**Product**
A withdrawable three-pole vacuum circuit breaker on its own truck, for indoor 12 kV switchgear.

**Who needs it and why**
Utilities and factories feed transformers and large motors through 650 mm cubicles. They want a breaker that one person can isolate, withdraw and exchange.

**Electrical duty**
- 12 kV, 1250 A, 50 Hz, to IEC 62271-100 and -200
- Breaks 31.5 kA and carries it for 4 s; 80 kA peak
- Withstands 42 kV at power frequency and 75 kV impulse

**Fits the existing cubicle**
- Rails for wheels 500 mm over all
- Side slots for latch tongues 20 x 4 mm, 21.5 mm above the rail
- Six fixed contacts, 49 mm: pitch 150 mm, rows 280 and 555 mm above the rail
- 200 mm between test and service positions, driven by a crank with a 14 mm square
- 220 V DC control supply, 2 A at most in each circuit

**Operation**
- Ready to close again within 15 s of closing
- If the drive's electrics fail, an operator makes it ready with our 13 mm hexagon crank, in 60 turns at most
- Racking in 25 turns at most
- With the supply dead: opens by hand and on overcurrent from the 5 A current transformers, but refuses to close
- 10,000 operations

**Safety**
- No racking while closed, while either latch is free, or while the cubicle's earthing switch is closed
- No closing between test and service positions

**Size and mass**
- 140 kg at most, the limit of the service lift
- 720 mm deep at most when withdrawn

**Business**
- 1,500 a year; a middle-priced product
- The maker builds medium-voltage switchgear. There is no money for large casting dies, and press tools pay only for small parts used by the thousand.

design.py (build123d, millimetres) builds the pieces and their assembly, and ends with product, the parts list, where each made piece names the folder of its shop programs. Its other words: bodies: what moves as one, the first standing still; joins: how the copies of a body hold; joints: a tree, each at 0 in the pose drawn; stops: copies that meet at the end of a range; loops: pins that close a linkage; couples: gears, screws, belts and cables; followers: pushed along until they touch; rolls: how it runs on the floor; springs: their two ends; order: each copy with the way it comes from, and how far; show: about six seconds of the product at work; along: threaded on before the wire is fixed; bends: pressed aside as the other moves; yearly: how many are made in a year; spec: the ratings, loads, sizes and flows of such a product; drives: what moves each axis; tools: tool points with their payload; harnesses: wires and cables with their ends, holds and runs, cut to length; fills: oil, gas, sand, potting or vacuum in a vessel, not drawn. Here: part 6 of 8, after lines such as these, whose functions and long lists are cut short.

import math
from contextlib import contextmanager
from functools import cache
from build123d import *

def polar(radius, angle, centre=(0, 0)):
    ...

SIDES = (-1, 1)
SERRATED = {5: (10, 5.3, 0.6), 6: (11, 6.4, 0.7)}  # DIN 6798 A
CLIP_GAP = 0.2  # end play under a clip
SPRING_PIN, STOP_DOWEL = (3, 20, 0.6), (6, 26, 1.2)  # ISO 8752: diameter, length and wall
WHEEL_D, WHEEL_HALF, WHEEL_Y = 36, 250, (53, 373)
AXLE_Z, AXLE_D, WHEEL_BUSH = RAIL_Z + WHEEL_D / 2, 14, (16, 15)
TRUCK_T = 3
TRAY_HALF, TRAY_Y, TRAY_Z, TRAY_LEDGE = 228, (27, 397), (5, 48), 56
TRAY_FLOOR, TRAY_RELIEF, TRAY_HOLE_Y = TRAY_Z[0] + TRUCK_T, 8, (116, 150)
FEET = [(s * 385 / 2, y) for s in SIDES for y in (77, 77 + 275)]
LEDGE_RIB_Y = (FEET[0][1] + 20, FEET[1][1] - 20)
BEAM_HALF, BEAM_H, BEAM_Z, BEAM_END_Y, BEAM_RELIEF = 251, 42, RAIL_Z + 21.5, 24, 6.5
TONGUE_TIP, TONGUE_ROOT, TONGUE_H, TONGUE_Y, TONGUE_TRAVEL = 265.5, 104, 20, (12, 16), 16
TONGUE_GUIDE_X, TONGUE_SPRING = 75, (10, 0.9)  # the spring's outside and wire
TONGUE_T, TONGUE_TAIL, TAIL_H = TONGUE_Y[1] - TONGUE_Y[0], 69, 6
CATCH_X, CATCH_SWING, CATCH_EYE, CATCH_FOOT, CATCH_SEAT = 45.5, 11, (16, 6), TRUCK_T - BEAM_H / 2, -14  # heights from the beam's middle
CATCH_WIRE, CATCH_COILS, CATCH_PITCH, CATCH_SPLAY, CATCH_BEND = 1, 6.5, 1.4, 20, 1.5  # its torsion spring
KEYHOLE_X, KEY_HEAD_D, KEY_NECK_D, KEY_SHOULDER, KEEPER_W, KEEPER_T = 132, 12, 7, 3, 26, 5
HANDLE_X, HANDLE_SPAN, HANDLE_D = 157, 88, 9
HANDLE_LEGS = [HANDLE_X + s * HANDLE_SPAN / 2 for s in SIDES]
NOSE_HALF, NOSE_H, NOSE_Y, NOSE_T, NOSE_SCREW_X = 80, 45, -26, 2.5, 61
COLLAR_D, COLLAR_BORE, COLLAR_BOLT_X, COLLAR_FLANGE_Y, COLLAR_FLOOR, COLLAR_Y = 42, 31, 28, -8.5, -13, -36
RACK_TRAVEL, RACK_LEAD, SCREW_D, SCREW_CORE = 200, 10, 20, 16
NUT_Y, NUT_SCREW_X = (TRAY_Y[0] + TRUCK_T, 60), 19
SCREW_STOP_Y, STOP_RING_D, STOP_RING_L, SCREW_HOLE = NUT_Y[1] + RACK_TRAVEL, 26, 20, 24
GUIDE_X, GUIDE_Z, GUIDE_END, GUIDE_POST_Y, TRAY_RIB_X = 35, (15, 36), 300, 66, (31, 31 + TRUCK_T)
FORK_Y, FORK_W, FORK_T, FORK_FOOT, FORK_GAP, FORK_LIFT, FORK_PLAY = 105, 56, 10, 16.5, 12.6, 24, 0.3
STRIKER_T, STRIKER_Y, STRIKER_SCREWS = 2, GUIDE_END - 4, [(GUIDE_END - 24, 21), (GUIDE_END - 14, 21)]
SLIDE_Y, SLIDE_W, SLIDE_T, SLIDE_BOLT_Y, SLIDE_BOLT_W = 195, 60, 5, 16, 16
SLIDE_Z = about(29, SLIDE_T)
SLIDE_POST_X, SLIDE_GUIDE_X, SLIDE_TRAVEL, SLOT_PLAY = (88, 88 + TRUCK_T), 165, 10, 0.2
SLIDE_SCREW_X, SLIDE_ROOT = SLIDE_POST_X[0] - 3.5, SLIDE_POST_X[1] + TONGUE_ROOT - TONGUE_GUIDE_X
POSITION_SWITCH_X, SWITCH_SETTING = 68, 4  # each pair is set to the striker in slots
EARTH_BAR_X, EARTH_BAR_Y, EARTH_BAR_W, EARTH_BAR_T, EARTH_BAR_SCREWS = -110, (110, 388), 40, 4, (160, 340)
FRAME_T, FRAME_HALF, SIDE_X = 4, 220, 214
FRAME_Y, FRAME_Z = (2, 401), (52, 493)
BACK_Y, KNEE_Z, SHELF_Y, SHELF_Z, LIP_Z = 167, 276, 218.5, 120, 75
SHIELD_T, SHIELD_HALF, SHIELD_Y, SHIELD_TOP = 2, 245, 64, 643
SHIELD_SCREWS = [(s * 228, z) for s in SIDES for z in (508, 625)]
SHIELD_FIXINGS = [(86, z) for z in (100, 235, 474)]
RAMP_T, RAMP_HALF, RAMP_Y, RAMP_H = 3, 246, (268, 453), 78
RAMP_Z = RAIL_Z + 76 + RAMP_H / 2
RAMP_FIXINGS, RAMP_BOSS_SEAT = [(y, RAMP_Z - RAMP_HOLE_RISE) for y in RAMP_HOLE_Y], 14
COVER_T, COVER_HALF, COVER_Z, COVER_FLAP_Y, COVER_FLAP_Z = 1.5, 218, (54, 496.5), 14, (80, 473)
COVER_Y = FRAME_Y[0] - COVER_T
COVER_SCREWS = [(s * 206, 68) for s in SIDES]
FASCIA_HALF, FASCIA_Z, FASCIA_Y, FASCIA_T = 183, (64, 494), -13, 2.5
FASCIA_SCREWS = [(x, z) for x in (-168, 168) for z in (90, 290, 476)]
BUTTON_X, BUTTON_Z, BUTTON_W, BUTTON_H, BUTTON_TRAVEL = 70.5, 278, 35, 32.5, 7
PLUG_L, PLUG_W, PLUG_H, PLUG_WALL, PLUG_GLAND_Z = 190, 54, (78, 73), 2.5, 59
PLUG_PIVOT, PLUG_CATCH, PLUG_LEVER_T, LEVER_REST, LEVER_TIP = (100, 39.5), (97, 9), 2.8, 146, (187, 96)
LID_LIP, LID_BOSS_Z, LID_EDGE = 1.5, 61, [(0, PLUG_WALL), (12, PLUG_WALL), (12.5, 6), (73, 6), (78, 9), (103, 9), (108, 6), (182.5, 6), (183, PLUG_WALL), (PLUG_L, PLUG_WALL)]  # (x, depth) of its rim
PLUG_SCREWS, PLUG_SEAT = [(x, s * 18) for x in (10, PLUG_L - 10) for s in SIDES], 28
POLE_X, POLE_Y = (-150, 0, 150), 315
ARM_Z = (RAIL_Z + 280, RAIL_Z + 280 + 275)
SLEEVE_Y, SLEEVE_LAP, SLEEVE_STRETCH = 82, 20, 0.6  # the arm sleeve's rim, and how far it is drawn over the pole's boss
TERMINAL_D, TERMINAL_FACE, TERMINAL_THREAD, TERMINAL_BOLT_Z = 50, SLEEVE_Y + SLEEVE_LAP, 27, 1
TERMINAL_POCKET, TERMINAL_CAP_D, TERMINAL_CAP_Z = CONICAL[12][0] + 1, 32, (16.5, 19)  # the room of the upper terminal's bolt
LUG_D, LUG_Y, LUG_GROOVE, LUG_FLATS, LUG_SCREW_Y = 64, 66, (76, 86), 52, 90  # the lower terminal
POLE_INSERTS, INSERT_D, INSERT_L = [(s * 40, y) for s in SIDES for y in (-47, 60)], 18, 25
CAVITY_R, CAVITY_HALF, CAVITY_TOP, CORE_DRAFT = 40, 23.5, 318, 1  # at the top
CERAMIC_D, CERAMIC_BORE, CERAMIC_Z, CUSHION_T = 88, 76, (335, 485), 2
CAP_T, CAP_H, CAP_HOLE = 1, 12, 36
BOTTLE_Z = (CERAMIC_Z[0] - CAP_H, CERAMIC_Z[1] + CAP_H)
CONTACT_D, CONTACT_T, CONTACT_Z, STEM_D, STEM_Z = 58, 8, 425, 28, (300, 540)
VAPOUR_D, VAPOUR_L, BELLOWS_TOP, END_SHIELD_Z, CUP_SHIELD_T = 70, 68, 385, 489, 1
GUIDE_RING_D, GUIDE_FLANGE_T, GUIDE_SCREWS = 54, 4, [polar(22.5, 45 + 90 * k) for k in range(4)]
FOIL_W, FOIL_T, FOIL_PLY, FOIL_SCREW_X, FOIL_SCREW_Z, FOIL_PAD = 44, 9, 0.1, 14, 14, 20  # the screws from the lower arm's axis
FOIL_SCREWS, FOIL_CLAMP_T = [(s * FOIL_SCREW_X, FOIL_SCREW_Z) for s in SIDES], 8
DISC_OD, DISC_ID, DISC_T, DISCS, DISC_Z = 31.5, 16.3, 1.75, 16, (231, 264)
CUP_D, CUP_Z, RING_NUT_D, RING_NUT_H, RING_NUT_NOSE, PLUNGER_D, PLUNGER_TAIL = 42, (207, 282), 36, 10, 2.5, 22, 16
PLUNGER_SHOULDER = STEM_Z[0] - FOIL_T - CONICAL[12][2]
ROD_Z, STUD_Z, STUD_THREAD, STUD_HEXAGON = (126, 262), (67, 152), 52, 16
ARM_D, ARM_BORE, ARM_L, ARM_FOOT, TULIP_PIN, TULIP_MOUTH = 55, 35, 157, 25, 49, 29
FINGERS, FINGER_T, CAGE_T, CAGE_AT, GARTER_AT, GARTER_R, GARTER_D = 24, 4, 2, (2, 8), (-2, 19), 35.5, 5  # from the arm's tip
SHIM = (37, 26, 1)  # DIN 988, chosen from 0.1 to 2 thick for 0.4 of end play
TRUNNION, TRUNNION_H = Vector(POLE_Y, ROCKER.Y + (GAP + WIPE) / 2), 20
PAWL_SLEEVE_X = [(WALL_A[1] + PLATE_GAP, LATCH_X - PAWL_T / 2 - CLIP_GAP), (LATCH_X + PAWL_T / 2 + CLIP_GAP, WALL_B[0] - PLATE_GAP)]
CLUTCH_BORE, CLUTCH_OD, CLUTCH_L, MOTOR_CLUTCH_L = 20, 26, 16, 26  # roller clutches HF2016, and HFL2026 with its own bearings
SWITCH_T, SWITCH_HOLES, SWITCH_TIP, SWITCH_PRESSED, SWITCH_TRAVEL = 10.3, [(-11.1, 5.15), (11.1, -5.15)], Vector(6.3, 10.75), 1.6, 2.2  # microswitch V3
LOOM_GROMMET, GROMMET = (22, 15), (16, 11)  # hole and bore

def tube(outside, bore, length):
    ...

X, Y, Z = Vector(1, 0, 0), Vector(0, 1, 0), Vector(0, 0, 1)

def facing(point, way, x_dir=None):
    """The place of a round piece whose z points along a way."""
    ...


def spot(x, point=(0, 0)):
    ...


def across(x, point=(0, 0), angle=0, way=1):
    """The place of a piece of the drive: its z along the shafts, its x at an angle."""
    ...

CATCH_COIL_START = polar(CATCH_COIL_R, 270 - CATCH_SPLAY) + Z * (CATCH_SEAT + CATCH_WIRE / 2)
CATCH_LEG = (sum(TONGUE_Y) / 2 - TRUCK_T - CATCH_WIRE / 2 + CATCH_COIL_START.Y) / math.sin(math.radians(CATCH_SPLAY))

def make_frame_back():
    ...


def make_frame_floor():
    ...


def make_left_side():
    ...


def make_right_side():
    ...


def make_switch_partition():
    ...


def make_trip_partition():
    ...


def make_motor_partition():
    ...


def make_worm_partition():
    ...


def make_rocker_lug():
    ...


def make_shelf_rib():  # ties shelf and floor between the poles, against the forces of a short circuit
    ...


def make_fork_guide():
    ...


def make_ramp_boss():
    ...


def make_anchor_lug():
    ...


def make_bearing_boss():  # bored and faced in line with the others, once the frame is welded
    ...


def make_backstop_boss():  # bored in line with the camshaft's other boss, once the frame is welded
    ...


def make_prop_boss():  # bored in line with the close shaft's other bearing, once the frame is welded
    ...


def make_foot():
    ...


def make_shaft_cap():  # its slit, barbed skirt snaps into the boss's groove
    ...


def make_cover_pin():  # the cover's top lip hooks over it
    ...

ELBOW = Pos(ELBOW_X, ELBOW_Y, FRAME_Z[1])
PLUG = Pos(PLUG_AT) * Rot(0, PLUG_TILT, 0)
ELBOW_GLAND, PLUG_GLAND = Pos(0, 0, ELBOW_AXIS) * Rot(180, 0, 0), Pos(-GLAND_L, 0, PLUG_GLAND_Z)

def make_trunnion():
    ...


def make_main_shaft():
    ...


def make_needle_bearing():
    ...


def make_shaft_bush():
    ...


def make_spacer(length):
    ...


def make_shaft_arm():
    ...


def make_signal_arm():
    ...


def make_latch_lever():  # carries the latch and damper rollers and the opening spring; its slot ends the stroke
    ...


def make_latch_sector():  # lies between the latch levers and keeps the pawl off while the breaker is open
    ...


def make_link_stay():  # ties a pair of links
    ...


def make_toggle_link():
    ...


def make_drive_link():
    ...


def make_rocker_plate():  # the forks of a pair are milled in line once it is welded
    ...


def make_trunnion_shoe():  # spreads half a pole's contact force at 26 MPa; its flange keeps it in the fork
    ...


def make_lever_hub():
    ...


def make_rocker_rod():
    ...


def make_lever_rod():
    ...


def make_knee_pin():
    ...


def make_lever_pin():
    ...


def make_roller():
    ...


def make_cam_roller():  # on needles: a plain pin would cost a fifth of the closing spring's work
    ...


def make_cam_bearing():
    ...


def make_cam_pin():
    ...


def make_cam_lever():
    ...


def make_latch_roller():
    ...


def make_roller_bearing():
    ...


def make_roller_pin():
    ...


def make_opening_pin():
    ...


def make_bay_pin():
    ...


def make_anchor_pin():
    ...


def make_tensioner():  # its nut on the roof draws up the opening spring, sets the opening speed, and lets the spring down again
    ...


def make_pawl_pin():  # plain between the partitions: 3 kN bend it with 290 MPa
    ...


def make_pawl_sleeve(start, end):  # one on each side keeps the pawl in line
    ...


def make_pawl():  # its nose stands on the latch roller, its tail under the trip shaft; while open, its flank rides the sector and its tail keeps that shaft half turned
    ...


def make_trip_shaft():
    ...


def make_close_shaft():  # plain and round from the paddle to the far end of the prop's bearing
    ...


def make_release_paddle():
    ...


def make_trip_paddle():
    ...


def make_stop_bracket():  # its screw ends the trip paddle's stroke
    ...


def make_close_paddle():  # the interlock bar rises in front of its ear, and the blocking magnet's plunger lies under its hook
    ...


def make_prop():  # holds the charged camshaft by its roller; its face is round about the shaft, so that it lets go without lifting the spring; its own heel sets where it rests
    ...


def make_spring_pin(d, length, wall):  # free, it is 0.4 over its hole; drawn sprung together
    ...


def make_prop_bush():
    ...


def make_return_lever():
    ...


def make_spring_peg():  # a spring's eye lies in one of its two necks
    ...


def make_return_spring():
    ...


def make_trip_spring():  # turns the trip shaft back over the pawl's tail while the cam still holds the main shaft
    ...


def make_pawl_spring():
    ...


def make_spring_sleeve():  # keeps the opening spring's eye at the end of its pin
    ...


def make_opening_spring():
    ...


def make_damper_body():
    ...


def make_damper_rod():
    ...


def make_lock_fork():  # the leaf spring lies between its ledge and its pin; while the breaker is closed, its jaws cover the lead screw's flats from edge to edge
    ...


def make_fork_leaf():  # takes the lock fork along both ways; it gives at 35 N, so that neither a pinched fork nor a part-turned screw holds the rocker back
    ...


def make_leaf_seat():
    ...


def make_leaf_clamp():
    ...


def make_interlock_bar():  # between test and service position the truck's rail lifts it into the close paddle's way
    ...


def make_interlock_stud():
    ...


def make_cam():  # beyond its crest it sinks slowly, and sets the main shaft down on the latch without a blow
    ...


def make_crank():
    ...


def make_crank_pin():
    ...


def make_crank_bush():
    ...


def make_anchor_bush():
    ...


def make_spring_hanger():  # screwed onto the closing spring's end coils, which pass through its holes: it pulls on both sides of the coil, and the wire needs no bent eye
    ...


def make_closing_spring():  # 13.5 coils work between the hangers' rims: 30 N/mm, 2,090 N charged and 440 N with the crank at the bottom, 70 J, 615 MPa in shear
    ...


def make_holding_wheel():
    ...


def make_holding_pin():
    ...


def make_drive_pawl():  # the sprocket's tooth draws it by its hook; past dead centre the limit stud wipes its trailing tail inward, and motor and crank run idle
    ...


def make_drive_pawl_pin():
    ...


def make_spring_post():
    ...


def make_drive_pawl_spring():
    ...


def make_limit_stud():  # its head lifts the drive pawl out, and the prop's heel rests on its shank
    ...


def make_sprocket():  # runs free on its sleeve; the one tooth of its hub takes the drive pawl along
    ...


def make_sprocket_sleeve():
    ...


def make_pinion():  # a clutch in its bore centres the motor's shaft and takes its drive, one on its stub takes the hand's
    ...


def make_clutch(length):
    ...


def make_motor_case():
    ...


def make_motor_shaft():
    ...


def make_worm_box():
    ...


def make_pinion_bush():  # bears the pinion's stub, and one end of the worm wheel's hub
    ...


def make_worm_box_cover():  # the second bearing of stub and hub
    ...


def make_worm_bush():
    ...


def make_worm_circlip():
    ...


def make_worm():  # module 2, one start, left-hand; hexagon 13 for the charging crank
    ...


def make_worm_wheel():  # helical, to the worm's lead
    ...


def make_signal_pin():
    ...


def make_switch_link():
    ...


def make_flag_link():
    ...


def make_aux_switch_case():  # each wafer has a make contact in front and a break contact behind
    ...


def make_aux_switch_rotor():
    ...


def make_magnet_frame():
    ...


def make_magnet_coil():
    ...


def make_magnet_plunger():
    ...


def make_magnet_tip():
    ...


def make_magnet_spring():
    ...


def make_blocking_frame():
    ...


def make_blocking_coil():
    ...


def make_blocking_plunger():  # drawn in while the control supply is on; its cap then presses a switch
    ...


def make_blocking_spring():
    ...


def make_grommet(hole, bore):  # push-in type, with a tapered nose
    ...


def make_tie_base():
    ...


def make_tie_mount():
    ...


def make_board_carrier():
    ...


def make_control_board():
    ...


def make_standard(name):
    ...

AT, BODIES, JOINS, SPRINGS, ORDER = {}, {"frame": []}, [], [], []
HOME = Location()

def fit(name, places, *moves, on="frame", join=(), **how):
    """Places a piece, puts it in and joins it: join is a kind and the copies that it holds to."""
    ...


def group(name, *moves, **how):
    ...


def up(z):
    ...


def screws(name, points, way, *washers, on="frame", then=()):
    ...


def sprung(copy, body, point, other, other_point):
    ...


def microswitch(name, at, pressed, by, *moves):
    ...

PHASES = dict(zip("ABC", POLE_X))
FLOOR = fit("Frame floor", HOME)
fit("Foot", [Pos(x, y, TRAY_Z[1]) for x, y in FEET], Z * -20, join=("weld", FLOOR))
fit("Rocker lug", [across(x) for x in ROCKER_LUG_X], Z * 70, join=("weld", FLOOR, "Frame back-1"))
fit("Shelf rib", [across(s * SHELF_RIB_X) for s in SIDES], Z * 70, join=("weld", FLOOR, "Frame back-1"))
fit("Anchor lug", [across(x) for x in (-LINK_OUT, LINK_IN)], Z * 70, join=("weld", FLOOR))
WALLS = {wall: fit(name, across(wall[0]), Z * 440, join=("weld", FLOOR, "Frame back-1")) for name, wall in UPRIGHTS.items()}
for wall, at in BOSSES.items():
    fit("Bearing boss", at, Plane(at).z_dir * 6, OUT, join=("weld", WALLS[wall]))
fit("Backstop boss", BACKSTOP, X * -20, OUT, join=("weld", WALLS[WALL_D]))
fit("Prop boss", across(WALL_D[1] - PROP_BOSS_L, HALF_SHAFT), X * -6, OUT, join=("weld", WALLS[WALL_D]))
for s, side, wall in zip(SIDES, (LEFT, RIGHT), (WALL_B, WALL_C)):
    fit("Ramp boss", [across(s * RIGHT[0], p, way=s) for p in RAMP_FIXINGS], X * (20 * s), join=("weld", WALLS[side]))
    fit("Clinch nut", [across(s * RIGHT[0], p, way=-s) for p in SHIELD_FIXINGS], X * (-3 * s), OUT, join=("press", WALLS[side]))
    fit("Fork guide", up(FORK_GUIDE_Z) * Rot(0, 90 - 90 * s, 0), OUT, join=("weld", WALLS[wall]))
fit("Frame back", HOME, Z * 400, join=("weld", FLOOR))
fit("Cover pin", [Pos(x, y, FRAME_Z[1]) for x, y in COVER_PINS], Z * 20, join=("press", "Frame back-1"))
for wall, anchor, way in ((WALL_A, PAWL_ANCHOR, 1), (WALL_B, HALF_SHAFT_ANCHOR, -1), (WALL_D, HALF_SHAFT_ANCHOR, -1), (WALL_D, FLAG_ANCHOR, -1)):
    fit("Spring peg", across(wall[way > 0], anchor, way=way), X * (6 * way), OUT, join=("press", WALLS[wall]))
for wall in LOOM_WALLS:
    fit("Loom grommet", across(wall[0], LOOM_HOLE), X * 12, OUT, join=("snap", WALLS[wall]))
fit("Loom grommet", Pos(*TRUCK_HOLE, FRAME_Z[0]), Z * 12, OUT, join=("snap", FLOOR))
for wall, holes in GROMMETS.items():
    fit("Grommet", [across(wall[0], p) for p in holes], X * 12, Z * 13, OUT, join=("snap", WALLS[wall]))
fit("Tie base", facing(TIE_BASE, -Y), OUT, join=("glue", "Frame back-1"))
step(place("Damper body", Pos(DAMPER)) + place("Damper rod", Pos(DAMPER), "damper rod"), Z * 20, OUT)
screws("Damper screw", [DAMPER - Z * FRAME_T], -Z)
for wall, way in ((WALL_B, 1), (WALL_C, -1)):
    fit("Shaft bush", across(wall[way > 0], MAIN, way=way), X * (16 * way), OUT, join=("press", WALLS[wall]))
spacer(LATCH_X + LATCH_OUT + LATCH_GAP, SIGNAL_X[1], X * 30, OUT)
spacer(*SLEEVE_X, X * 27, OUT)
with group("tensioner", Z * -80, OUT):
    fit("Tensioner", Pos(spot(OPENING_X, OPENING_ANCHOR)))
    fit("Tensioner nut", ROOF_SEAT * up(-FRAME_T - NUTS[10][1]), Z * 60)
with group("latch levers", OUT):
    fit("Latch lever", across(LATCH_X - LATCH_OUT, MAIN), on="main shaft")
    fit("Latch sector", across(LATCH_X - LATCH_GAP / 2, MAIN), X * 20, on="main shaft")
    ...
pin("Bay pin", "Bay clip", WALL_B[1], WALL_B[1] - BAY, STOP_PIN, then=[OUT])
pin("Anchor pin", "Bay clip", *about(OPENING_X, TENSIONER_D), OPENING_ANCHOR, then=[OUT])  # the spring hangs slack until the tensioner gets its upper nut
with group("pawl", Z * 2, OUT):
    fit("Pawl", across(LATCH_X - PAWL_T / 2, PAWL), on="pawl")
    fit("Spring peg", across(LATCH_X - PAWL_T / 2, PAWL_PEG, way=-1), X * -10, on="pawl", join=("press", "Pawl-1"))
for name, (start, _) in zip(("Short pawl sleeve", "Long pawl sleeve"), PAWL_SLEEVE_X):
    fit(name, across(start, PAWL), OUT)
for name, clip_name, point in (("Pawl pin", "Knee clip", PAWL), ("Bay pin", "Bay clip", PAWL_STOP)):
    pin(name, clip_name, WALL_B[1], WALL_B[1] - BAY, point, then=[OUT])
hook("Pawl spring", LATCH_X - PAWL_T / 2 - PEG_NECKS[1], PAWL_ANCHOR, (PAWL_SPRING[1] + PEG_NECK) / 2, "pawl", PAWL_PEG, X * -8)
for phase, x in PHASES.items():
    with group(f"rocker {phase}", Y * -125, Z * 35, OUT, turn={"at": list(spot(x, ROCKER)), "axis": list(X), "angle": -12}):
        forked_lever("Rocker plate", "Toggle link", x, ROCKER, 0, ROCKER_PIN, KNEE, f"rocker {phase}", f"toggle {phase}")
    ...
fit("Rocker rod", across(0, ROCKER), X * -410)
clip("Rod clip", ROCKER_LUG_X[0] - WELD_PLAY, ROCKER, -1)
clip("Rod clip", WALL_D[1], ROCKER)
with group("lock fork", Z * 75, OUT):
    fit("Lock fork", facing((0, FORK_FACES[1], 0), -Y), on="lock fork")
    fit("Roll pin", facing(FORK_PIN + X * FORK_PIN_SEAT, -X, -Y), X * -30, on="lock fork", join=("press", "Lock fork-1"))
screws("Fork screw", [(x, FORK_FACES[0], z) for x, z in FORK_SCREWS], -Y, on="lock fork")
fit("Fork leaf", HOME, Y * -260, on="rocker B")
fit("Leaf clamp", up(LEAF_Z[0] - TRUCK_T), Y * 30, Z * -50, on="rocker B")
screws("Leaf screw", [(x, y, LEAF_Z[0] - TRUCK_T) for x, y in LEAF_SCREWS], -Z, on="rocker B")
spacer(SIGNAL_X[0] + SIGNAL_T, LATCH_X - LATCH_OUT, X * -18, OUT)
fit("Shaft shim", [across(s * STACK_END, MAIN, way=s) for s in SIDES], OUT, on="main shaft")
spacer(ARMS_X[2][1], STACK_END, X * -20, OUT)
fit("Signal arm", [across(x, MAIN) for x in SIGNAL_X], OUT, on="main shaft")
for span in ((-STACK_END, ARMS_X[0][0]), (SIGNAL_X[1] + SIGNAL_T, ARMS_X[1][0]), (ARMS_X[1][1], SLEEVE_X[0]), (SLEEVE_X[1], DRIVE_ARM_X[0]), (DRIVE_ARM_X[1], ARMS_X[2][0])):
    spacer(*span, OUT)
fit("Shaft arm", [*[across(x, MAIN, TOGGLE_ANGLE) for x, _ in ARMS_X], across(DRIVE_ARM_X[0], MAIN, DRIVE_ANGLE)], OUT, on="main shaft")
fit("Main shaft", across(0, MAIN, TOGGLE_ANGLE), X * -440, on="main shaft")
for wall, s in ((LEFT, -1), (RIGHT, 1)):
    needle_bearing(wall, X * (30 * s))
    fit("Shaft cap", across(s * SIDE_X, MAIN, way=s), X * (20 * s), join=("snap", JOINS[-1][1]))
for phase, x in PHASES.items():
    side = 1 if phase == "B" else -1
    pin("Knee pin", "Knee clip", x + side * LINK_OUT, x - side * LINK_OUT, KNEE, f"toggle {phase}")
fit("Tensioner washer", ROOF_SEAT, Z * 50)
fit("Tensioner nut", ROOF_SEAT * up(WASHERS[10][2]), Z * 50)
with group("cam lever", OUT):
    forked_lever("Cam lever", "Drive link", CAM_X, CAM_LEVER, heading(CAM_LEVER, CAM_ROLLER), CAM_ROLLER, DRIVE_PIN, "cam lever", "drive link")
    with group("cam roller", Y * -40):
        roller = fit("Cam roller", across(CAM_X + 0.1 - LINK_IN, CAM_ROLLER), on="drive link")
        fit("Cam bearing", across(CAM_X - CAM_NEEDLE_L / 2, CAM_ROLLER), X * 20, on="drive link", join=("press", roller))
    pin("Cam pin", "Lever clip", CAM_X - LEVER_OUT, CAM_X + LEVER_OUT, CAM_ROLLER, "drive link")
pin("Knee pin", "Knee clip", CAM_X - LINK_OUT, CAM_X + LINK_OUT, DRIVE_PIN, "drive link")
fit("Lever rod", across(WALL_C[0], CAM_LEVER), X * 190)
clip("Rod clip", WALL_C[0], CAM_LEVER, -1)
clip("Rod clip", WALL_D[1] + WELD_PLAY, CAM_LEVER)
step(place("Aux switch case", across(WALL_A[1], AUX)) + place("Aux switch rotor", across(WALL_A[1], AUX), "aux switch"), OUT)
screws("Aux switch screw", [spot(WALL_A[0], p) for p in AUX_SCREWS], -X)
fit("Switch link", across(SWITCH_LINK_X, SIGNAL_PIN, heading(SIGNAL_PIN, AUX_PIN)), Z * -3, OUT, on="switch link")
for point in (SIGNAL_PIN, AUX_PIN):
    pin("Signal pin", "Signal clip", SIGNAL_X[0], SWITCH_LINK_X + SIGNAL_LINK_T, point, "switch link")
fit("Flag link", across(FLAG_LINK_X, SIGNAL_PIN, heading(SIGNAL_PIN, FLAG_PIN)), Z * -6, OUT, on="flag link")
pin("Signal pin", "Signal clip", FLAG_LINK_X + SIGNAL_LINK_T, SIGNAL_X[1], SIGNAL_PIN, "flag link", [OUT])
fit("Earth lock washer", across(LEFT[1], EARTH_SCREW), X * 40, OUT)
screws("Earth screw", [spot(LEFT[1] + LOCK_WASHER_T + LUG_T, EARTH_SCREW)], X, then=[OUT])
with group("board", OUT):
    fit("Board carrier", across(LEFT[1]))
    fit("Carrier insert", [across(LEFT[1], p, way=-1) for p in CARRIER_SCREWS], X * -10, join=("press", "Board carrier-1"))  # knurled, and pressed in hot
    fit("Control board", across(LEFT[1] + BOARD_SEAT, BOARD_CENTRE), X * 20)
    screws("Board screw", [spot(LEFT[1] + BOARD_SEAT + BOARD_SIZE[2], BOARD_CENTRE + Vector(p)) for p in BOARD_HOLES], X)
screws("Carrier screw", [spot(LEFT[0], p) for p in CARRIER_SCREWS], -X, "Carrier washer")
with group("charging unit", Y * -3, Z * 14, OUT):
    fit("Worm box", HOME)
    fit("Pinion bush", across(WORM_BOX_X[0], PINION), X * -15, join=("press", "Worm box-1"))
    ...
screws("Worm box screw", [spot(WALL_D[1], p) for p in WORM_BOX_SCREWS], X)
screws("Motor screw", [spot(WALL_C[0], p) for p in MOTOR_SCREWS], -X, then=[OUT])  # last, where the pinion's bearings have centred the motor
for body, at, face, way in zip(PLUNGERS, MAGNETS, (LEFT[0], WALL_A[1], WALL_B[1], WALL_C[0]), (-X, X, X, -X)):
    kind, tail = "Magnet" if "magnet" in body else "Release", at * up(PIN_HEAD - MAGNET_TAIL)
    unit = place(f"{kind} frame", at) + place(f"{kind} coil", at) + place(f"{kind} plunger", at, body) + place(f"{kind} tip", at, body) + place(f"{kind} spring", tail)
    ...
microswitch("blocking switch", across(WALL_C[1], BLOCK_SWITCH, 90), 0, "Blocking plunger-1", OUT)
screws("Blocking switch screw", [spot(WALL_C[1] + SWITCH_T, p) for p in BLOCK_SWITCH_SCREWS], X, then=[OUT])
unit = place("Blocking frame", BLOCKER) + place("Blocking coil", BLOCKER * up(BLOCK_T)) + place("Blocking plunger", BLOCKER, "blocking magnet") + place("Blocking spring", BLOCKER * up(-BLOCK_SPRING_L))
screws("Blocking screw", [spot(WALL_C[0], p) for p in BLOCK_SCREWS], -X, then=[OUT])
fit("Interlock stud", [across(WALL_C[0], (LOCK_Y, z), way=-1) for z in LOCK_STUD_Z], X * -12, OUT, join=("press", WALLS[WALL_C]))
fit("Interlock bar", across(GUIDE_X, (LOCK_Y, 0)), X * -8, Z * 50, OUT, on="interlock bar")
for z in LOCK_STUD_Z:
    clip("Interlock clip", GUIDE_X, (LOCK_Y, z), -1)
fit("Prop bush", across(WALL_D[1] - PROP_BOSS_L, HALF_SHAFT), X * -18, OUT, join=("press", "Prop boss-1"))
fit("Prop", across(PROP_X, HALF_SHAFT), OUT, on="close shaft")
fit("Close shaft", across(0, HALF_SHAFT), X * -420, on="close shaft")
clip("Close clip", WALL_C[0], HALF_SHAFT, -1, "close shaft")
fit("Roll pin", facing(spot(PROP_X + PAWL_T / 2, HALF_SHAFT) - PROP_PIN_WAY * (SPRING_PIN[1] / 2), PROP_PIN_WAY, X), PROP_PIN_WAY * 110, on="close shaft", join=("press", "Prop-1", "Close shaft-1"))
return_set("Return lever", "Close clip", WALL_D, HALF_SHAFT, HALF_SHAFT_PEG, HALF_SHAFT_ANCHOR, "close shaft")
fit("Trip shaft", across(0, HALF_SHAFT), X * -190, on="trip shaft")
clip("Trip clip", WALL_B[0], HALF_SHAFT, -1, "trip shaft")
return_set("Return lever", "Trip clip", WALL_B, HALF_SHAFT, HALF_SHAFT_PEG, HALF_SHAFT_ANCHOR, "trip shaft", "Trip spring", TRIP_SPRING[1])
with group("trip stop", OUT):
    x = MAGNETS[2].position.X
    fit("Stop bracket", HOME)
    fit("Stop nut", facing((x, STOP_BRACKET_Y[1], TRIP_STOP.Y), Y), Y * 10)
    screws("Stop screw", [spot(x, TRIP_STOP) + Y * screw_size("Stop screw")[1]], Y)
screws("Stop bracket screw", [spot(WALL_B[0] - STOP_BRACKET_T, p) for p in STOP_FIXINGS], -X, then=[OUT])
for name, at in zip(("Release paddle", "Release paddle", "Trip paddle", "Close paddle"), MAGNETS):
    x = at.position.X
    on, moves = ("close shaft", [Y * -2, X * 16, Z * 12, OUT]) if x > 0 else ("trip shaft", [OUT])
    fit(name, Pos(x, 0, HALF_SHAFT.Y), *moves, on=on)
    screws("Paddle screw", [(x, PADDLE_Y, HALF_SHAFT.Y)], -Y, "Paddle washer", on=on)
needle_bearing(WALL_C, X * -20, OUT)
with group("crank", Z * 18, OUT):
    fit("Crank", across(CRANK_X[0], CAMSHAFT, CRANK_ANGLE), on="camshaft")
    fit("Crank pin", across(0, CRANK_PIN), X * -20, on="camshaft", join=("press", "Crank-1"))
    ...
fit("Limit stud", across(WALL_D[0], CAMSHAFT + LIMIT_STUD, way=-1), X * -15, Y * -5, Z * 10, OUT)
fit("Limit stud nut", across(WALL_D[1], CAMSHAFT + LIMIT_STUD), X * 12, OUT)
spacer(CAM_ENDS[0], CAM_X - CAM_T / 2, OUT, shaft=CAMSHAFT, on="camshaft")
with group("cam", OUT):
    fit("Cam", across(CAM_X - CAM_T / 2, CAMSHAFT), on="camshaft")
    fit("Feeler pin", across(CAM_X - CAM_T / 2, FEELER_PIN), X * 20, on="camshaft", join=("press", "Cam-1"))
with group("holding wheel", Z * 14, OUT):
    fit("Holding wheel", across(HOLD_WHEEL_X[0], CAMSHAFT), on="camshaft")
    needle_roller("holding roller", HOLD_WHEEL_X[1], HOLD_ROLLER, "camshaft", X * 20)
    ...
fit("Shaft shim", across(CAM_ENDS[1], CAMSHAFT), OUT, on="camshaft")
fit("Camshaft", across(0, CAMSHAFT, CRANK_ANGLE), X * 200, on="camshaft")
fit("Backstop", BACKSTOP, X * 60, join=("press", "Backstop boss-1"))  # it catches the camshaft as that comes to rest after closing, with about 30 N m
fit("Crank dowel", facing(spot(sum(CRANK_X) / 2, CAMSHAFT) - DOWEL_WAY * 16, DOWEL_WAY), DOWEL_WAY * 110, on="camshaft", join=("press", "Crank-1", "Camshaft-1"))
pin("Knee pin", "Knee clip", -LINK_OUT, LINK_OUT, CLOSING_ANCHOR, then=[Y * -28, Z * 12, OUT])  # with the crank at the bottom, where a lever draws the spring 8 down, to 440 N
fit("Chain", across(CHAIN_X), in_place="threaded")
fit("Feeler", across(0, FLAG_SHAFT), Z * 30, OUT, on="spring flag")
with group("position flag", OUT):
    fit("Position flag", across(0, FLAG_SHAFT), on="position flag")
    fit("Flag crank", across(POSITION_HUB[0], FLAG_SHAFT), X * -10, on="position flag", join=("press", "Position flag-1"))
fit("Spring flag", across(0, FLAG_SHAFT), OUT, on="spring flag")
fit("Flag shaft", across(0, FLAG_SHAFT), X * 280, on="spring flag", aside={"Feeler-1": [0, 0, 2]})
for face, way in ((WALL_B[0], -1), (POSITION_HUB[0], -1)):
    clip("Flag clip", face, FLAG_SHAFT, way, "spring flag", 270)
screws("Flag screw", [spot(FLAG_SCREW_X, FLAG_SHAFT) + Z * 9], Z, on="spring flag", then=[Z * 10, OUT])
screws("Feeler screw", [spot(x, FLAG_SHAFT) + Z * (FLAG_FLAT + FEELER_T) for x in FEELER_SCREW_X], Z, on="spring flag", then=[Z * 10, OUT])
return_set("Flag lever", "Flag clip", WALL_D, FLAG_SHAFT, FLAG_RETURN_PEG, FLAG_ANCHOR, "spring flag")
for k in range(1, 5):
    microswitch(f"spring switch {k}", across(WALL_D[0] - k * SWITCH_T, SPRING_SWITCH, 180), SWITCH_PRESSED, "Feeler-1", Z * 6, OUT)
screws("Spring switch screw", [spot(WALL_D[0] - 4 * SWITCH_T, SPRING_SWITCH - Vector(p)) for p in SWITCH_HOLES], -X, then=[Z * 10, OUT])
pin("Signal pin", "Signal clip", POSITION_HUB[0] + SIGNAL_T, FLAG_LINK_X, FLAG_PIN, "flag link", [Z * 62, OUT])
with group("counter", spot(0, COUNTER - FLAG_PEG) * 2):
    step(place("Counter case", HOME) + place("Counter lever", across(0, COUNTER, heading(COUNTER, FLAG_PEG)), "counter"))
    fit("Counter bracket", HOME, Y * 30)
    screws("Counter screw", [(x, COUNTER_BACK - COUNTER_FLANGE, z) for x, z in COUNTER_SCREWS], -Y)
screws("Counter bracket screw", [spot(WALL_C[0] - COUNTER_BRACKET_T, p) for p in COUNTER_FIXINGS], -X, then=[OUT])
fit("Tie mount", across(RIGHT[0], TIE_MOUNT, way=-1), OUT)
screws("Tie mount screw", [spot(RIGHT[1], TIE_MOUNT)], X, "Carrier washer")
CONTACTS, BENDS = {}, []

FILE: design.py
for phase, x in PHASES.items():
    pole, rod, moving = Pos(x, POLE_Y), f"rod {phase}", f"contact {phase}"
    axis = pole.position
    with group(f"pole {phase}", Z * 60, Y * 160):
        envelope = fit("Envelope", pole * up(CERAMIC_Z[0]))
        fit("Vapour shield", pole * up(CONTACT_Z), Z * 100, join=("braze", envelope))
        with group(f"fixed end {phase}", Z * 70):
            stem = fit("Fixed stem", pole * up(CONTACT_Z + CONTACT_T))
            fit("Cup shield", pole * up(END_SHIELD_Z), Z * -70, join=("braze", stem))
            fixed = fit("Contact", pole * up(CONTACT_Z), Z * -20, join=("braze", stem))
            cast = [stem, fit("End cap", pole * up(CERAMIC_Z[1]), Z * 60, join=("braze", stem, envelope))]
        with group(f"moving end {phase}", Z * -100):
            stem = fit("Moving stem", pole * up(STEM_Z[0]), on=moving)
            CONTACTS[phase] = [fit("Moving contact", facing(axis + Z * CONTACT_Z, -Z), Z * 20, on=moving, join=("braze", stem)), fixed]
            fit("Cup shield", pole * up(BELLOWS_TOP), Z * -100, on=moving, join=("braze", stem))
            bellows = fit("Bellows", pole * up(BOTTLE_Z[0] + CAP_T), Z * -100)
            cap = fit("End cap", facing(axis + Z * CERAMIC_Z[0], -Z), Z * -50, join=("braze", bellows, envelope))
            ring = fit("Guide ring", pole * up(CAVITY_TOP), Z * -30, join=("braze", cap))
        sprung(bellows, "frame", axis + Z * (BOTTLE_Z[0] + CAP_T), moving, axis + Z * BELLOWS_TOP)  # its top is brazed to the moving stem's shield
        cast += [cap, ring, fit("Cushion", pole * up(CERAMIC_Z[0]), join=("overmould", envelope, cast[1], cap), in_place="poured"), fit("Upper terminal", pole * up(ARM_Z[1]), Z * 30)]
        screws("Terminal bolt", [axis + Z * (ARM_Z[1] + TERMINAL_BOLT_Z)], Z, "Stem washer")
        cast += [fit("Terminal cap", pole * up(ARM_Z[1] + TERMINAL_CAP_Z[0]), Z * 20, join=("press", cast[-1]))]
        cast += [fit("Lower terminal", pole * up(ARM_Z[0]), Y * 50), *[fit("Pole insert", pole * Pos(u, v, SHELF_Z), Z * -30) for u, v in POLE_INSERTS]]
        fit("Pole body", pole * up(SHELF_Z), join=("overmould", *cast), in_place="poured")
        fit("Stem guide", pole * up(CAVITY_TOP), Z * -240)
        screws("Guide screw", [axis + p + Z * (CAVITY_TOP - GUIDE_FLANGE_T) for p in GUIDE_SCREWS], -Z)
        lug = axis + Vector(0, LUG_Y, ARM_Z[0] + FOIL_SCREW_Z)
        with group(f"link {phase}", Z * -200):
            link = fit("Foil link", pole * up(ARM_Z[0]))
            fit("Foil clamp", facing(lug - Y * FOIL_T, -Y), Z * 30)
        screws("Foil screw", [axis + Vector(u, LUG_SCREW_Y, ARM_Z[0] + v) for u, v in FOIL_SCREWS], Y, "Foil washer")
        with group(f"rod {phase}", Z * -210):
            cast = [fit("Spring cup", pole * up(CUP_Z[0]), on=rod), fit("Rod stud", pole * up(STUD_Z[0]), Z * -20, on=rod)]
            fit("Insulating rod", pole * up(ROD_Z[0]), on=rod, join=("overmould", *cast), in_place="poured")
            sprung(fit("Disc stack", pole * up(DISC_Z[0]), Z * 60, on=rod), rod, axis + Z * DISC_Z[0], moving, axis + Z * DISC_Z[1])
            plunger = fit("Wipe plunger", pole * up(DISC_Z[1]), Z * 70, on=moving)
            fit("Ring nut", pole * up(CUP_Z[1] - RING_NUT_H), Z * 60, on=rod)
            washer = fit("Stem washer", pole * up(PLUNGER_SHOULDER), Z * 40, on=moving)
        BENDS += [[link, copy] for copy in (stem, washer, plunger)]  # its loop of loose foils follows them with a few newtons
        fit("Rod nut", pole * up(TRUNNION.Y + TRUNNION_H / 2), Z * -50, on=rod)
    screws("Pole bolt", [axis + Vector(u, v, SHELF_Z - FRAME_T) for u, v in POLE_INSERTS], -Z, "Pole lock washer")
    fit("Rod nut", facing(axis + Z * (TRUNNION.Y - TRUNNION_H / 2), -Z), Z * -40, on=rod)

# Truck
BEAM = up(BEAM_Z)
WHEELS = {f"{end} {side} wheel": facing((s * TRAY_HALF, y, AXLE_Z), X * s) for end, y in zip(("front", "rear"), WHEEL_Y) for side, s in zip(("left", "right"), SIDES)}
TONGUES = dict(zip(("left tongue", "right tongue"), SIDES))
CATCHES = {f"{side} catch": Pos(s * CATCH_X, sum(TONGUE_Y) / 2, BEAM_Z) * Rot(0, 90 - 90 * s, 0) for side, s in zip(("left", "right"), SIDES)}
with group("truck", Z * -60):
    TRAY = fit("Tray", HOME)
    fit("Tray rib", [across(x) for x in (-TRAY_RIB_X[1], TRAY_RIB_X[0])], Z * 50, join=("weld", TRAY))
    fit("Guide post", [Pos(0, GUIDE_POST_Y) * Rot(0, 0, 90 - 90 * s) for s in SIDES], Z * 50, join=("weld", TRAY))
    fit("Slide post", across(SLIDE_POST_X[0]), Z * 50, join=("weld", TRAY))
    fit("Slide guide", across(SLIDE_GUIDE_X), Z * 50, join=("weld", TRAY))
    for k, s in enumerate(SIDES, 1):
        fit("Ledge rib", [Pos(0, y) * Rot(0, 0, 90 - 90 * s) for y in LEDGE_RIB_Y], Z * 50, join=("weld", TRAY, f"Tray ledge-{k}"))
    fit("Tray ledge", [up(TRAY_Z[1] - TRUCK_T / 2) * Rot(0, 90 - 90 * s, 0) for s in SIDES], Z * 20, join=("weld", TRAY))
    fit("Earthing strip", up(TRAY_Z[1]), Z * 20, join=("weld", "Tray ledge-2"))
    fit("Earth bar", Pos(EARTH_BAR_X, 0, TRAY_Z[0]), Z * -20)
    screws("Earth bar screw", [(EARTH_BAR_X, y, TRAY_Z[0] - EARTH_BAR_T) for y in EARTH_BAR_SCREWS], -Z)
    fit("Earth bar nut", [Pos(EARTH_BAR_X, y, TRAY_FLOOR) for y in EARTH_BAR_SCREWS], Z * 50)
    for name, at in WHEELS.items():
        way = Plane(at).z_dir
        with group(name, way * 30):
            wheel = fit("Wheel", at, on=name)
            fit("Wheel bush", at * up(0.3), way * 30, on=name, join=("press", wheel))
            fit("Axle", at, way * 40)
        fit("Axle nut", facing(at.position - way * TRUCK_T, -way), way * -60, Z * 40)
    fit("Lead nut", facing((0, NUT_Y[0], BEAM_Z), Y), Z * 50)
    screws("Lead nut screw", [(s * NUT_SCREW_X, TRAY_Y[0], BEAM_Z) for s in SIDES], -Y)
    fit("Key stud", [facing((s * KEYHOLE_X, TRAY_Y[0], BEAM_Z), -Y) for s in SIDES], Y * -20)
    fit("Key stud nut", [facing((s * KEYHOLE_X, NUT_Y[0], BEAM_Z), Y) for s in SIDES], Y * 12, Z * 40)
    with group("beam", Y * -290):
        fit("Beam", BEAM, on="beam")
        fit("Beam doubler", [BEAM * Rot(0, 90 - 90 * s, 0) for s in SIDES], Y * 40, on="beam", join=("weld", "Beam-1"))
        fit("Tongue keeper", [facing((s * KEYHOLE_X, TONGUE_Y[1] + FORK_PLAY, BEAM_Z), Y) for s in SIDES], Y * 40, on="beam", join=("weld", "Beam doubler-1", "Beam doubler-2"))
        fit("Clinch nut", [facing((s * COLLAR_BOLT_X, TRUCK_T, BEAM_Z), Y) for s in SIDES], Y * 40, on="beam", join=("press", "Beam-1"))
        fit("Guide rail", [across(x) for x in (GUIDE_X, -GUIDE_X - TRUCK_T)], Y * 40, on="beam", join=("weld", "Beam-1"))
        fit("Tongue guide", [BEAM * across(x) for x in (-TONGUE_GUIDE_X, TONGUE_GUIDE_X - TRUCK_T)], Y * 40, on="beam", join=("weld", "Beam-1"))
        for k, (name, at) in enumerate(CATCHES.items(), 1):
            way = Plane(at).z_dir
            with group(name, way * 4, Y * 50):
                fit("Catch stud", at, on="beam", join=("press", f"Beam doubler-{k}"))
                sprung(fit("Catch spring", at, way * 30, on="beam"), "beam", (at * Pos(polar(CATCH_LEG, -CATCH_SPLAY, CATCH_COIL_START))).position, name, (at * Pos(CATCH_EYE)).position)
                fit("Tongue catch", at, way * 20, on=name)
                fit("Catch clip", at * up(TONGUE_T / 2 + CLIP_GAP), Plane(at).x_dir * -22, on="beam")
        for name, s in TONGUES.items():
            seat, root = [Vector(s * x, sum(TONGUE_Y) / 2, BEAM_Z) for x in (TONGUE_GUIDE_X, TONGUE_ROOT)]
            sprung(fit("Tongue spring", facing(seat, X * s), Y * 30, on="beam"), "beam", seat, name, root)
            fit("Tongue", BEAM * Rot(0, 90 - 90 * s, 0), X * (200 * s), on=name)
            fit("Handle", BEAM * Pos(s * HANDLE_X, 0), Y * -30, on=name)
            screws("Handle screw", [(s * x, TONGUE_Y[1], BEAM_Z) for x in HANDLE_LEGS], Y, on=name)
        fit("Nose", BEAM, Y * -40, on="beam")
        screws("Nose screw", [(NOSE_SCREW_X, -NOSE_T, BEAM_Z)], -Y, on="beam")
    fit("Lead screw", facing((0, 0, BEAM_Z), Y), Y * (-24 * RACK_LEAD), Y * -240, on="lead screw", lead=-RACK_LEAD, at=[0, 0, BEAM_Z])
    fit("Stop ring", facing((0, SCREW_STOP_Y, BEAM_Z), Y), Y * 190, on="lead screw")
    fit("Stop dowel", Pos(0, SCREW_STOP_Y + STOP_RING_L / 2, BEAM_Z - STOP_DOWEL[1] / 2), Z * 40, on="lead screw", join=("press", "Stop ring-1", "Lead screw-1"))
    fit("Collar", BEAM, Y * -40, on="beam")
    screws("Collar bolt", [(s * COLLAR_BOLT_X, COLLAR_FLANGE_Y, BEAM_Z) for s in SIDES], -Y, "Collar washer", on="beam")
    fit("Striker", Pos(GUIDE_X + TRUCK_T, 0), Z * 50, on="beam")
    screws("Striker screw", [spot(GUIDE_X + TRUCK_T + STRIKER_T, p) for p in STRIKER_SCREWS], X, on="beam")
    seat, root = [Vector(x, SLIDE_Y, sum(SLIDE_Z) / 2) for x in (SLIDE_POST_X[1], SLIDE_ROOT)]
    sprung(fit("Tongue spring", facing(seat, X), Z * 30), "frame", seat, "earthing slide", root)
    fit("Earthing slide", Pos(0, SLIDE_Y), X * 210, on="earthing slide")
    screws("Slide screw", [(SLIDE_SCREW_X, SLIDE_Y + SLIDE_BOLT_Y, SLIDE_Z[1])], Z, on="earthing slide")
    reach = SWITCH_TIP.Y - SWITCH_PRESSED
    for k, duty in enumerate(("switch", "interlock")):  # the lower ones signal, the upper ones feed the blocking magnet
        z = TRAY_FLOOR + k * SWITCH_T
        microswitch(f"test {duty}", facing((POSITION_SWITCH_X - SWITCH_TIP.X, STRIKER_Y + STRIKER_T + reach, z + SWITCH_T), -Z), SWITCH_PRESSED, "Striker-1", Z * 60)
        microswitch(f"service {duty}", Pos(POSITION_SWITCH_X - SWITCH_TIP.X, STRIKER_Y - RACK_TRAVEL - reach, z), 0, "Striker-1", Z * 60)
    holes = [(at * Pos(p)).position for at in AT["Microswitch body"][-2:] for p in SWITCH_HOLES]
    screws("Position switch screw", [(p.X, p.Y, TRAY_Z[0]) for p in holes], -Z, "Position switch washer")
    fit("Position switch nut", [Pos(p.X, p.Y, TRAY_FLOOR + 2 * SWITCH_T) for p in holes], Z * 30)
screws("Truck bolt", [(x, y, TRAY_Z[1] - TRUCK_T) for x, y in FEET], -Z, "Truck washer", "Truck lock washer")

# Contact arms and tulips
ARMS = [facing((x, POLE_Y + TERMINAL_FACE, z), Y) for x in POLE_X for z in ARM_Z]
for k, at in enumerate(ARMS, 1):
    with group(f"arm {k}", Y * 220):
        arm = fit("Contact arm", at)
        fit("Cage ring", [at * up(ARM_L + z) for z in CAGE_AT], Y * 30)
        for finger in [at * up(ARM_L) * turned for turned in PolarLocations(0, FINGERS)]:
            fit("Finger", finger, Plane(finger).x_dir * 20)
        fit("Garter spring", [at * up(ARM_L + z) for z in GARTER_AT], in_place="wound")  # closed rings, stretched and rolled into their seats
        fit("Arm sleeve", at * up(-SLEEVE_LAP), Y * -220, join=("press", arm))
screws("Arm bolt", [(at * up(ARM_FOOT)).position for at in ARMS], Y, "Arm washer", "Arm lock washer")

# Ramps, shields, control lead and cover
for s, shield in zip(SIDES, ("Left shield", "Right shield")):
    fit("Ramp", Pos(s * FRAME_HALF, 0, RAMP_Z) * Rot(0, 90 - 90 * s, 0), X * (60 * s))
    screws("Ramp screw", [spot(s * (FRAME_HALF + RAMP_T), p) for p in RAMP_FIXINGS], X * s, "Ramp washer", "Ramp lock washer")
    fit(shield, HOME, X * (60 * s))
    screws("Side shield screw", [spot(s * (SIDE_X + SHIELD_T), p) for p in SHIELD_FIXINGS], X * s, "Shield lock washer")
fit("Top shield", HOME, Z * 160)
fit("Lock bracket", HOME, Z * 160)
screws("Top shield screw", [(x, SHIELD_Y - SHIELD_T * (2 if x > 0 else 1), z) for x, z in SHIELD_SCREWS], -Y, "Shield lock washer", "Top shield washer")
for name, y in (("Shield lock washer", 0), ("Top shield nut", SERRATED[6][2])):
    fit(name, [facing((x, SHIELD_Y + SHIELD_T + y, z), Y) for x, z in SHIELD_SCREWS], Y * 60)
with group("control lead", Y * -100):
    plug = Plane(PLUG)
    fit("Conduit", HOME)
    fit("Elbow", ELBOW, X * 30)
    fit("Conduit clip", ELBOW * ELBOW_GLAND, Z * -30, X * -30, join=("snap", "Elbow-1", "Conduit-1"))
    fit("Plug hood", PLUG, plug.x_dir * 30)
    fit("Plug insert", PLUG, plug.z_dir * -40)
    fit("Plug lid", PLUG, plug.z_dir * 25)
    fit("Conduit clip", PLUG * PLUG_GLAND, plug.z_dir * 35, join=("snap", "Plug hood-1", "Conduit-1"))
    for x, y in PLUG_SCREWS:
        fit("Plug screw", PLUG * facing((x, y, PLUG_SEAT - 3), -Z), plug.z_dir * -40)
    fit("Plug lever", PLUG, plug.z_dir * 100, on="plug lever")
    for s in SIDES:
        fit("Lever stud", PLUG * facing((PLUG_PIVOT[0], s * (PLUG_W / 2 + LID_LIP), PLUG_PIVOT[1]), Y * s), Y * (15 * s), join=("snap", "Plug hood-1"))
BUTTONS = dict(zip(("open button", "close button"), SIDES))
with group("cover", Z * (COVER_T + 0.2), Y * -100):
    fit("Fascia", HOME)
    for name, s in BUTTONS.items():
        seat, foot = [Vector(s * BUTTON_X, y, BUTTON_Z) for y in (FASCIA_Y + 1.5, COVER_Y)]
        with group(name, Y * 30):
            button = fit(name.capitalize(), Pos(s * BUTTON_X, 0, BUTTON_Z), on=name)
            fit("Push rod", facing((s * BUTTON_X, 0, BUTTON_Z), Y), Y * 15, on=name, join=("press", button))
        sprung(fit("Button spring", facing(seat, Y), Y * 70), name, seat, "frame", foot)
    with group("cover plate", Y * 60):
        fit("Cover", HOME)
        fit("Button guide", [facing((s * BUTTON_X, 0, BUTTON_Z), Y) for s in SIDES], Y * 20, join=("weld", "Cover-1"))
    screws("Fascia screw", [(x, FRAME_Y[0], z) for x, z in FASCIA_SCREWS], Y)
screws("Cover screw", [(x, COVER_Y, z) for x, z in COVER_SCREWS], -Y, "Earth lock washer", "Cover washer")


def copies(name, piece=None):
    return [at * (piece or make_standard(name)) for at in AT[name]]


if __name__ == "__main__":
    assembly = Compound(children=[
        *copies("Frame floor", make_frame_floor()),  # Frame floor
        *copies("Foot", make_foot()),  # Foot

        *copies("Rocker lug", make_rocker_lug()),  # Rocker lug
        *copies("Shelf rib", make_shelf_rib()),  # Shelf rib
        *copies("Anchor lug", make_anchor_lug()),  # Anchor lug
        *copies("Left side", make_left_side()),  # Left side
        *copies("Switch partition", make_switch_partition()),  # Switch partition
        *copies("Trip partition", make_trip_partition()),  # Trip partition
        *copies("Motor partition", make_motor_partition()),  # Motor partition
        *copies("Worm partition", make_worm_partition()),  # Worm partition
        *copies("Right side", make_right_side()),  # Right side
        *copies("Bearing boss", make_bearing_boss()),  # Bearing boss
        *copies("Backstop boss", make_backstop_boss()),  # Backstop boss
        *copies("Prop boss", make_prop_boss()),  # Prop boss
        *copies("Ramp boss", make_ramp_boss()),  # Ramp boss
        *copies("Fork guide", make_fork_guide()),  # Fork guide
        *copies("Frame back", make_frame_back()),  # Frame back
        *copies("Cover pin", make_cover_pin()),  # Cover pin
        *copies("Spring peg", make_spring_peg()),  # Spring peg
        *copies("Loom grommet", make_grommet(*LOOM_GROMMET)),  # Loom grommet
        *copies("Grommet", make_grommet(*GROMMET)),  # Grommet
        *copies("Tie base", make_tie_base()),  # Tie base
        *copies("Tie mount", make_tie_mount()),  # Tie mount
        *copies("Damper body", make_damper_body()),  # Damper body
        *copies("Damper rod", make_damper_rod()),  # Damper rod
        *copies("Shaft bush", make_shaft_bush()),  # Shaft bush
        *copies("Spacer 33", make_spacer(33)),  # Spacer 33
        *copies("Latch lever", make_latch_lever()),  # Latch lever
        *copies("Latch sector", make_latch_sector()),  # Latch sector
        *copies("Latch roller", make_latch_roller()),  # Latch roller
        *copies("Roller bearing", make_roller_bearing()),  # Roller bearing
        *copies("Roller pin", make_roller_pin()),  # Roller pin
        *copies("Spacer 12", make_spacer(12)),  # Spacer 12
        *copies("Opening pin", make_opening_pin()),  # Opening pin
        *copies("Spring sleeve", make_spring_sleeve()),  # Spring sleeve
        *copies("Opening spring", make_opening_spring()),  # Opening spring
        *copies("Bay pin", make_bay_pin()),  # Bay pin
        *copies("Anchor pin", make_anchor_pin()),  # Anchor pin
        *copies("Tensioner", make_tensioner()),  # Tensioner
        *copies("Pawl", make_pawl()),  # Pawl
        *copies("Pawl pin", make_pawl_pin()),  # Pawl pin
        *copies("Short pawl sleeve", make_pawl_sleeve(*PAWL_SLEEVE_X[0])),  # Short pawl sleeve
        *copies("Long pawl sleeve", make_pawl_sleeve(*PAWL_SLEEVE_X[1])),  # Long pawl sleeve
        *copies("Pawl spring", make_pawl_spring()),  # Pawl spring
        *copies("Return spring", make_return_spring()),  # Return spring
        *copies("Trip spring", make_trip_spring()),  # Trip spring
        *copies("Lever hub", make_lever_hub()),  # Lever hub
        *copies("Rocker plate", make_rocker_plate()),  # Rocker plate
        *copies("Link stay", make_link_stay()),  # Link stay
        *copies("Toggle link", make_toggle_link()),  # Toggle link
        *copies("Roller", make_roller()),  # Roller
        *copies("Lever pin", make_lever_pin()),  # Lever pin
        *copies("Trunnion", make_trunnion()),  # Trunnion
        *copies("Trunnion shoe", make_trunnion_shoe()),  # Trunnion shoe
        *copies("Rocker rod", make_rocker_rod()),  # Rocker rod
        *copies("Lock fork", make_lock_fork()),  # Lock fork
        *copies("Fork leaf", make_fork_leaf()),  # Fork leaf
        *copies("Leaf seat", make_leaf_seat()),  # Leaf seat
        *copies("Leaf clamp", make_leaf_clamp()),  # Leaf clamp
        *copies("Shaft shim", tube(*SHIM)),  # Shaft shim
        *copies("Spacer 38", make_spacer(38)),  # Spacer 38
        *copies("Signal arm", make_signal_arm()),  # Signal arm
        *copies("Spacer 26", make_spacer(26)),  # Spacer 26
        *copies("Shaft arm", make_shaft_arm()),  # Shaft arm
        *copies("Main shaft", make_main_shaft()),  # Main shaft
        *copies("Needle bearing", make_needle_bearing()),  # Needle bearing
        *copies("Shaft cap", make_shaft_cap()),  # Shaft cap
        *copies("Knee pin", make_knee_pin()),  # Knee pin
        *copies("Cam lever", make_cam_lever()),  # Cam lever
        *copies("Drive link", make_drive_link()),  # Drive link
        *copies("Cam roller", make_cam_roller()),  # Cam roller
        *copies("Cam bearing", make_cam_bearing()),  # Cam bearing
        *copies("Cam pin", make_cam_pin()),  # Cam pin
        *copies("Lever rod", make_lever_rod()),  # Lever rod
        *copies("Aux switch case", make_aux_switch_case()),  # Aux switch case
        *copies("Aux switch rotor", make_aux_switch_rotor()),  # Aux switch rotor
        *copies("Switch link", make_switch_link()),  # Switch link
        *copies("Signal pin", make_signal_pin()),  # Signal pin
        *copies("Flag link", make_flag_link()),  # Flag link
        *copies("Earth lock washer"),  # Earth lock washer
        *copies("Board carrier", make_board_carrier()),  # Board carrier
        *copies("Control board", make_control_board()),  # Control board
        *copies("Worm box", make_worm_box()),  # Worm box
        *copies("Pinion bush", make_pinion_bush()),  # Pinion bush
        *copies("Worm", make_worm()),  # Worm
        *copies("Worm bush", make_worm_bush()),  # Worm bush
        *copies("Worm circlip", make_worm_circlip()),  # Worm circlip
        *copies("Worm wheel", make_worm_wheel()),  # Worm wheel
        *copies("Clutch", make_clutch(CLUTCH_L)),  # Clutch
        *copies("Motor clutch", make_clutch(MOTOR_CLUTCH_L)),  # Motor clutch
        *copies("Worm box cover", make_worm_box_cover()),  # Worm box cover
        *copies("Pinion", make_pinion()),  # Pinion
        *copies("Motor case", make_motor_case()),  # Motor case
        *copies("Motor shaft", make_motor_shaft()),  # Motor shaft
        *copies("Release frame", make_magnet_frame()),  # Release frame
        *copies("Release coil", make_magnet_coil()),  # Release coil
        *copies("Release plunger", make_magnet_plunger()),  # Release plunger
        *copies("Release tip", make_magnet_tip()),  # Release tip
        *copies("Release spring", make_magnet_spring()),  # Release spring
        *copies("Magnet frame", make_magnet_frame()),  # Magnet frame
        *copies("Magnet coil", make_magnet_coil()),  # Magnet coil
        *copies("Magnet plunger", make_magnet_plunger()),  # Magnet plunger
        *copies("Magnet tip", make_magnet_tip()),  # Magnet tip
        *copies("Magnet spring", make_magnet_spring()),  # Magnet spring
        *copies("Blocking frame", make_blocking_frame()),  # Blocking frame
        *copies("Blocking coil", make_blocking_coil()),  # Blocking coil
        *copies("Blocking plunger", make_blocking_plunger()),  # Blocking plunger
        *copies("Blocking spring", make_blocking_spring()),  # Blocking spring
        *copies("Interlock stud", make_interlock_stud()),  # Interlock stud
        *copies("Interlock bar", make_interlock_bar()),  # Interlock bar
        *copies("Prop", make_prop()),  # Prop
        *copies("Roll pin", make_spring_pin(*SPRING_PIN)),  # Roll pin
        *copies("Prop bush", make_prop_bush()),  # Prop bush
        *copies("Close shaft", make_close_shaft()),  # Close shaft
        *copies("Return lever", make_return_lever()),  # Return lever
        *copies("Trip shaft", make_trip_shaft()),  # Trip shaft
        *copies("Release paddle", make_release_paddle()),  # Release paddle
        *copies("Trip paddle", make_trip_paddle()),  # Trip paddle
        *copies("Stop bracket", make_stop_bracket()),  # Stop bracket
        *copies("Close paddle", make_close_paddle()),  # Close paddle
        *copies("Crank", make_crank()),  # Crank
        *copies("Crank pin", make_crank_pin()),  # Crank pin
        *copies("Spring hanger", make_spring_hanger()),  # Spring hanger
        *copies("Crank bush", make_crank_bush()),  # Crank bush
        *copies("Anchor bush", make_anchor_bush()),  # Anchor bush
        *copies("Closing spring", make_closing_spring()),  # Closing spring
        *copies("Cam", make_cam()),  # Cam
        *copies("Sprocket", make_sprocket()),  # Sprocket
        *copies("Holding wheel", make_holding_wheel()),  # Holding wheel
        *copies("Holding pin", make_holding_pin()),  # Holding pin
        *copies("Sprocket sleeve", make_sprocket_sleeve()),  # Sprocket sleeve
        *copies("Drive pawl", make_drive_pawl()),  # Drive pawl
        *copies("Drive pawl pin", make_drive_pawl_pin()),  # Drive pawl pin
        *copies("Drive pawl spring", make_drive_pawl_spring()),  # Drive pawl spring
        *copies("Spring post", make_spring_post()),  # Spring post
        *copies("Limit stud", make_limit_stud()),  # Limit stud
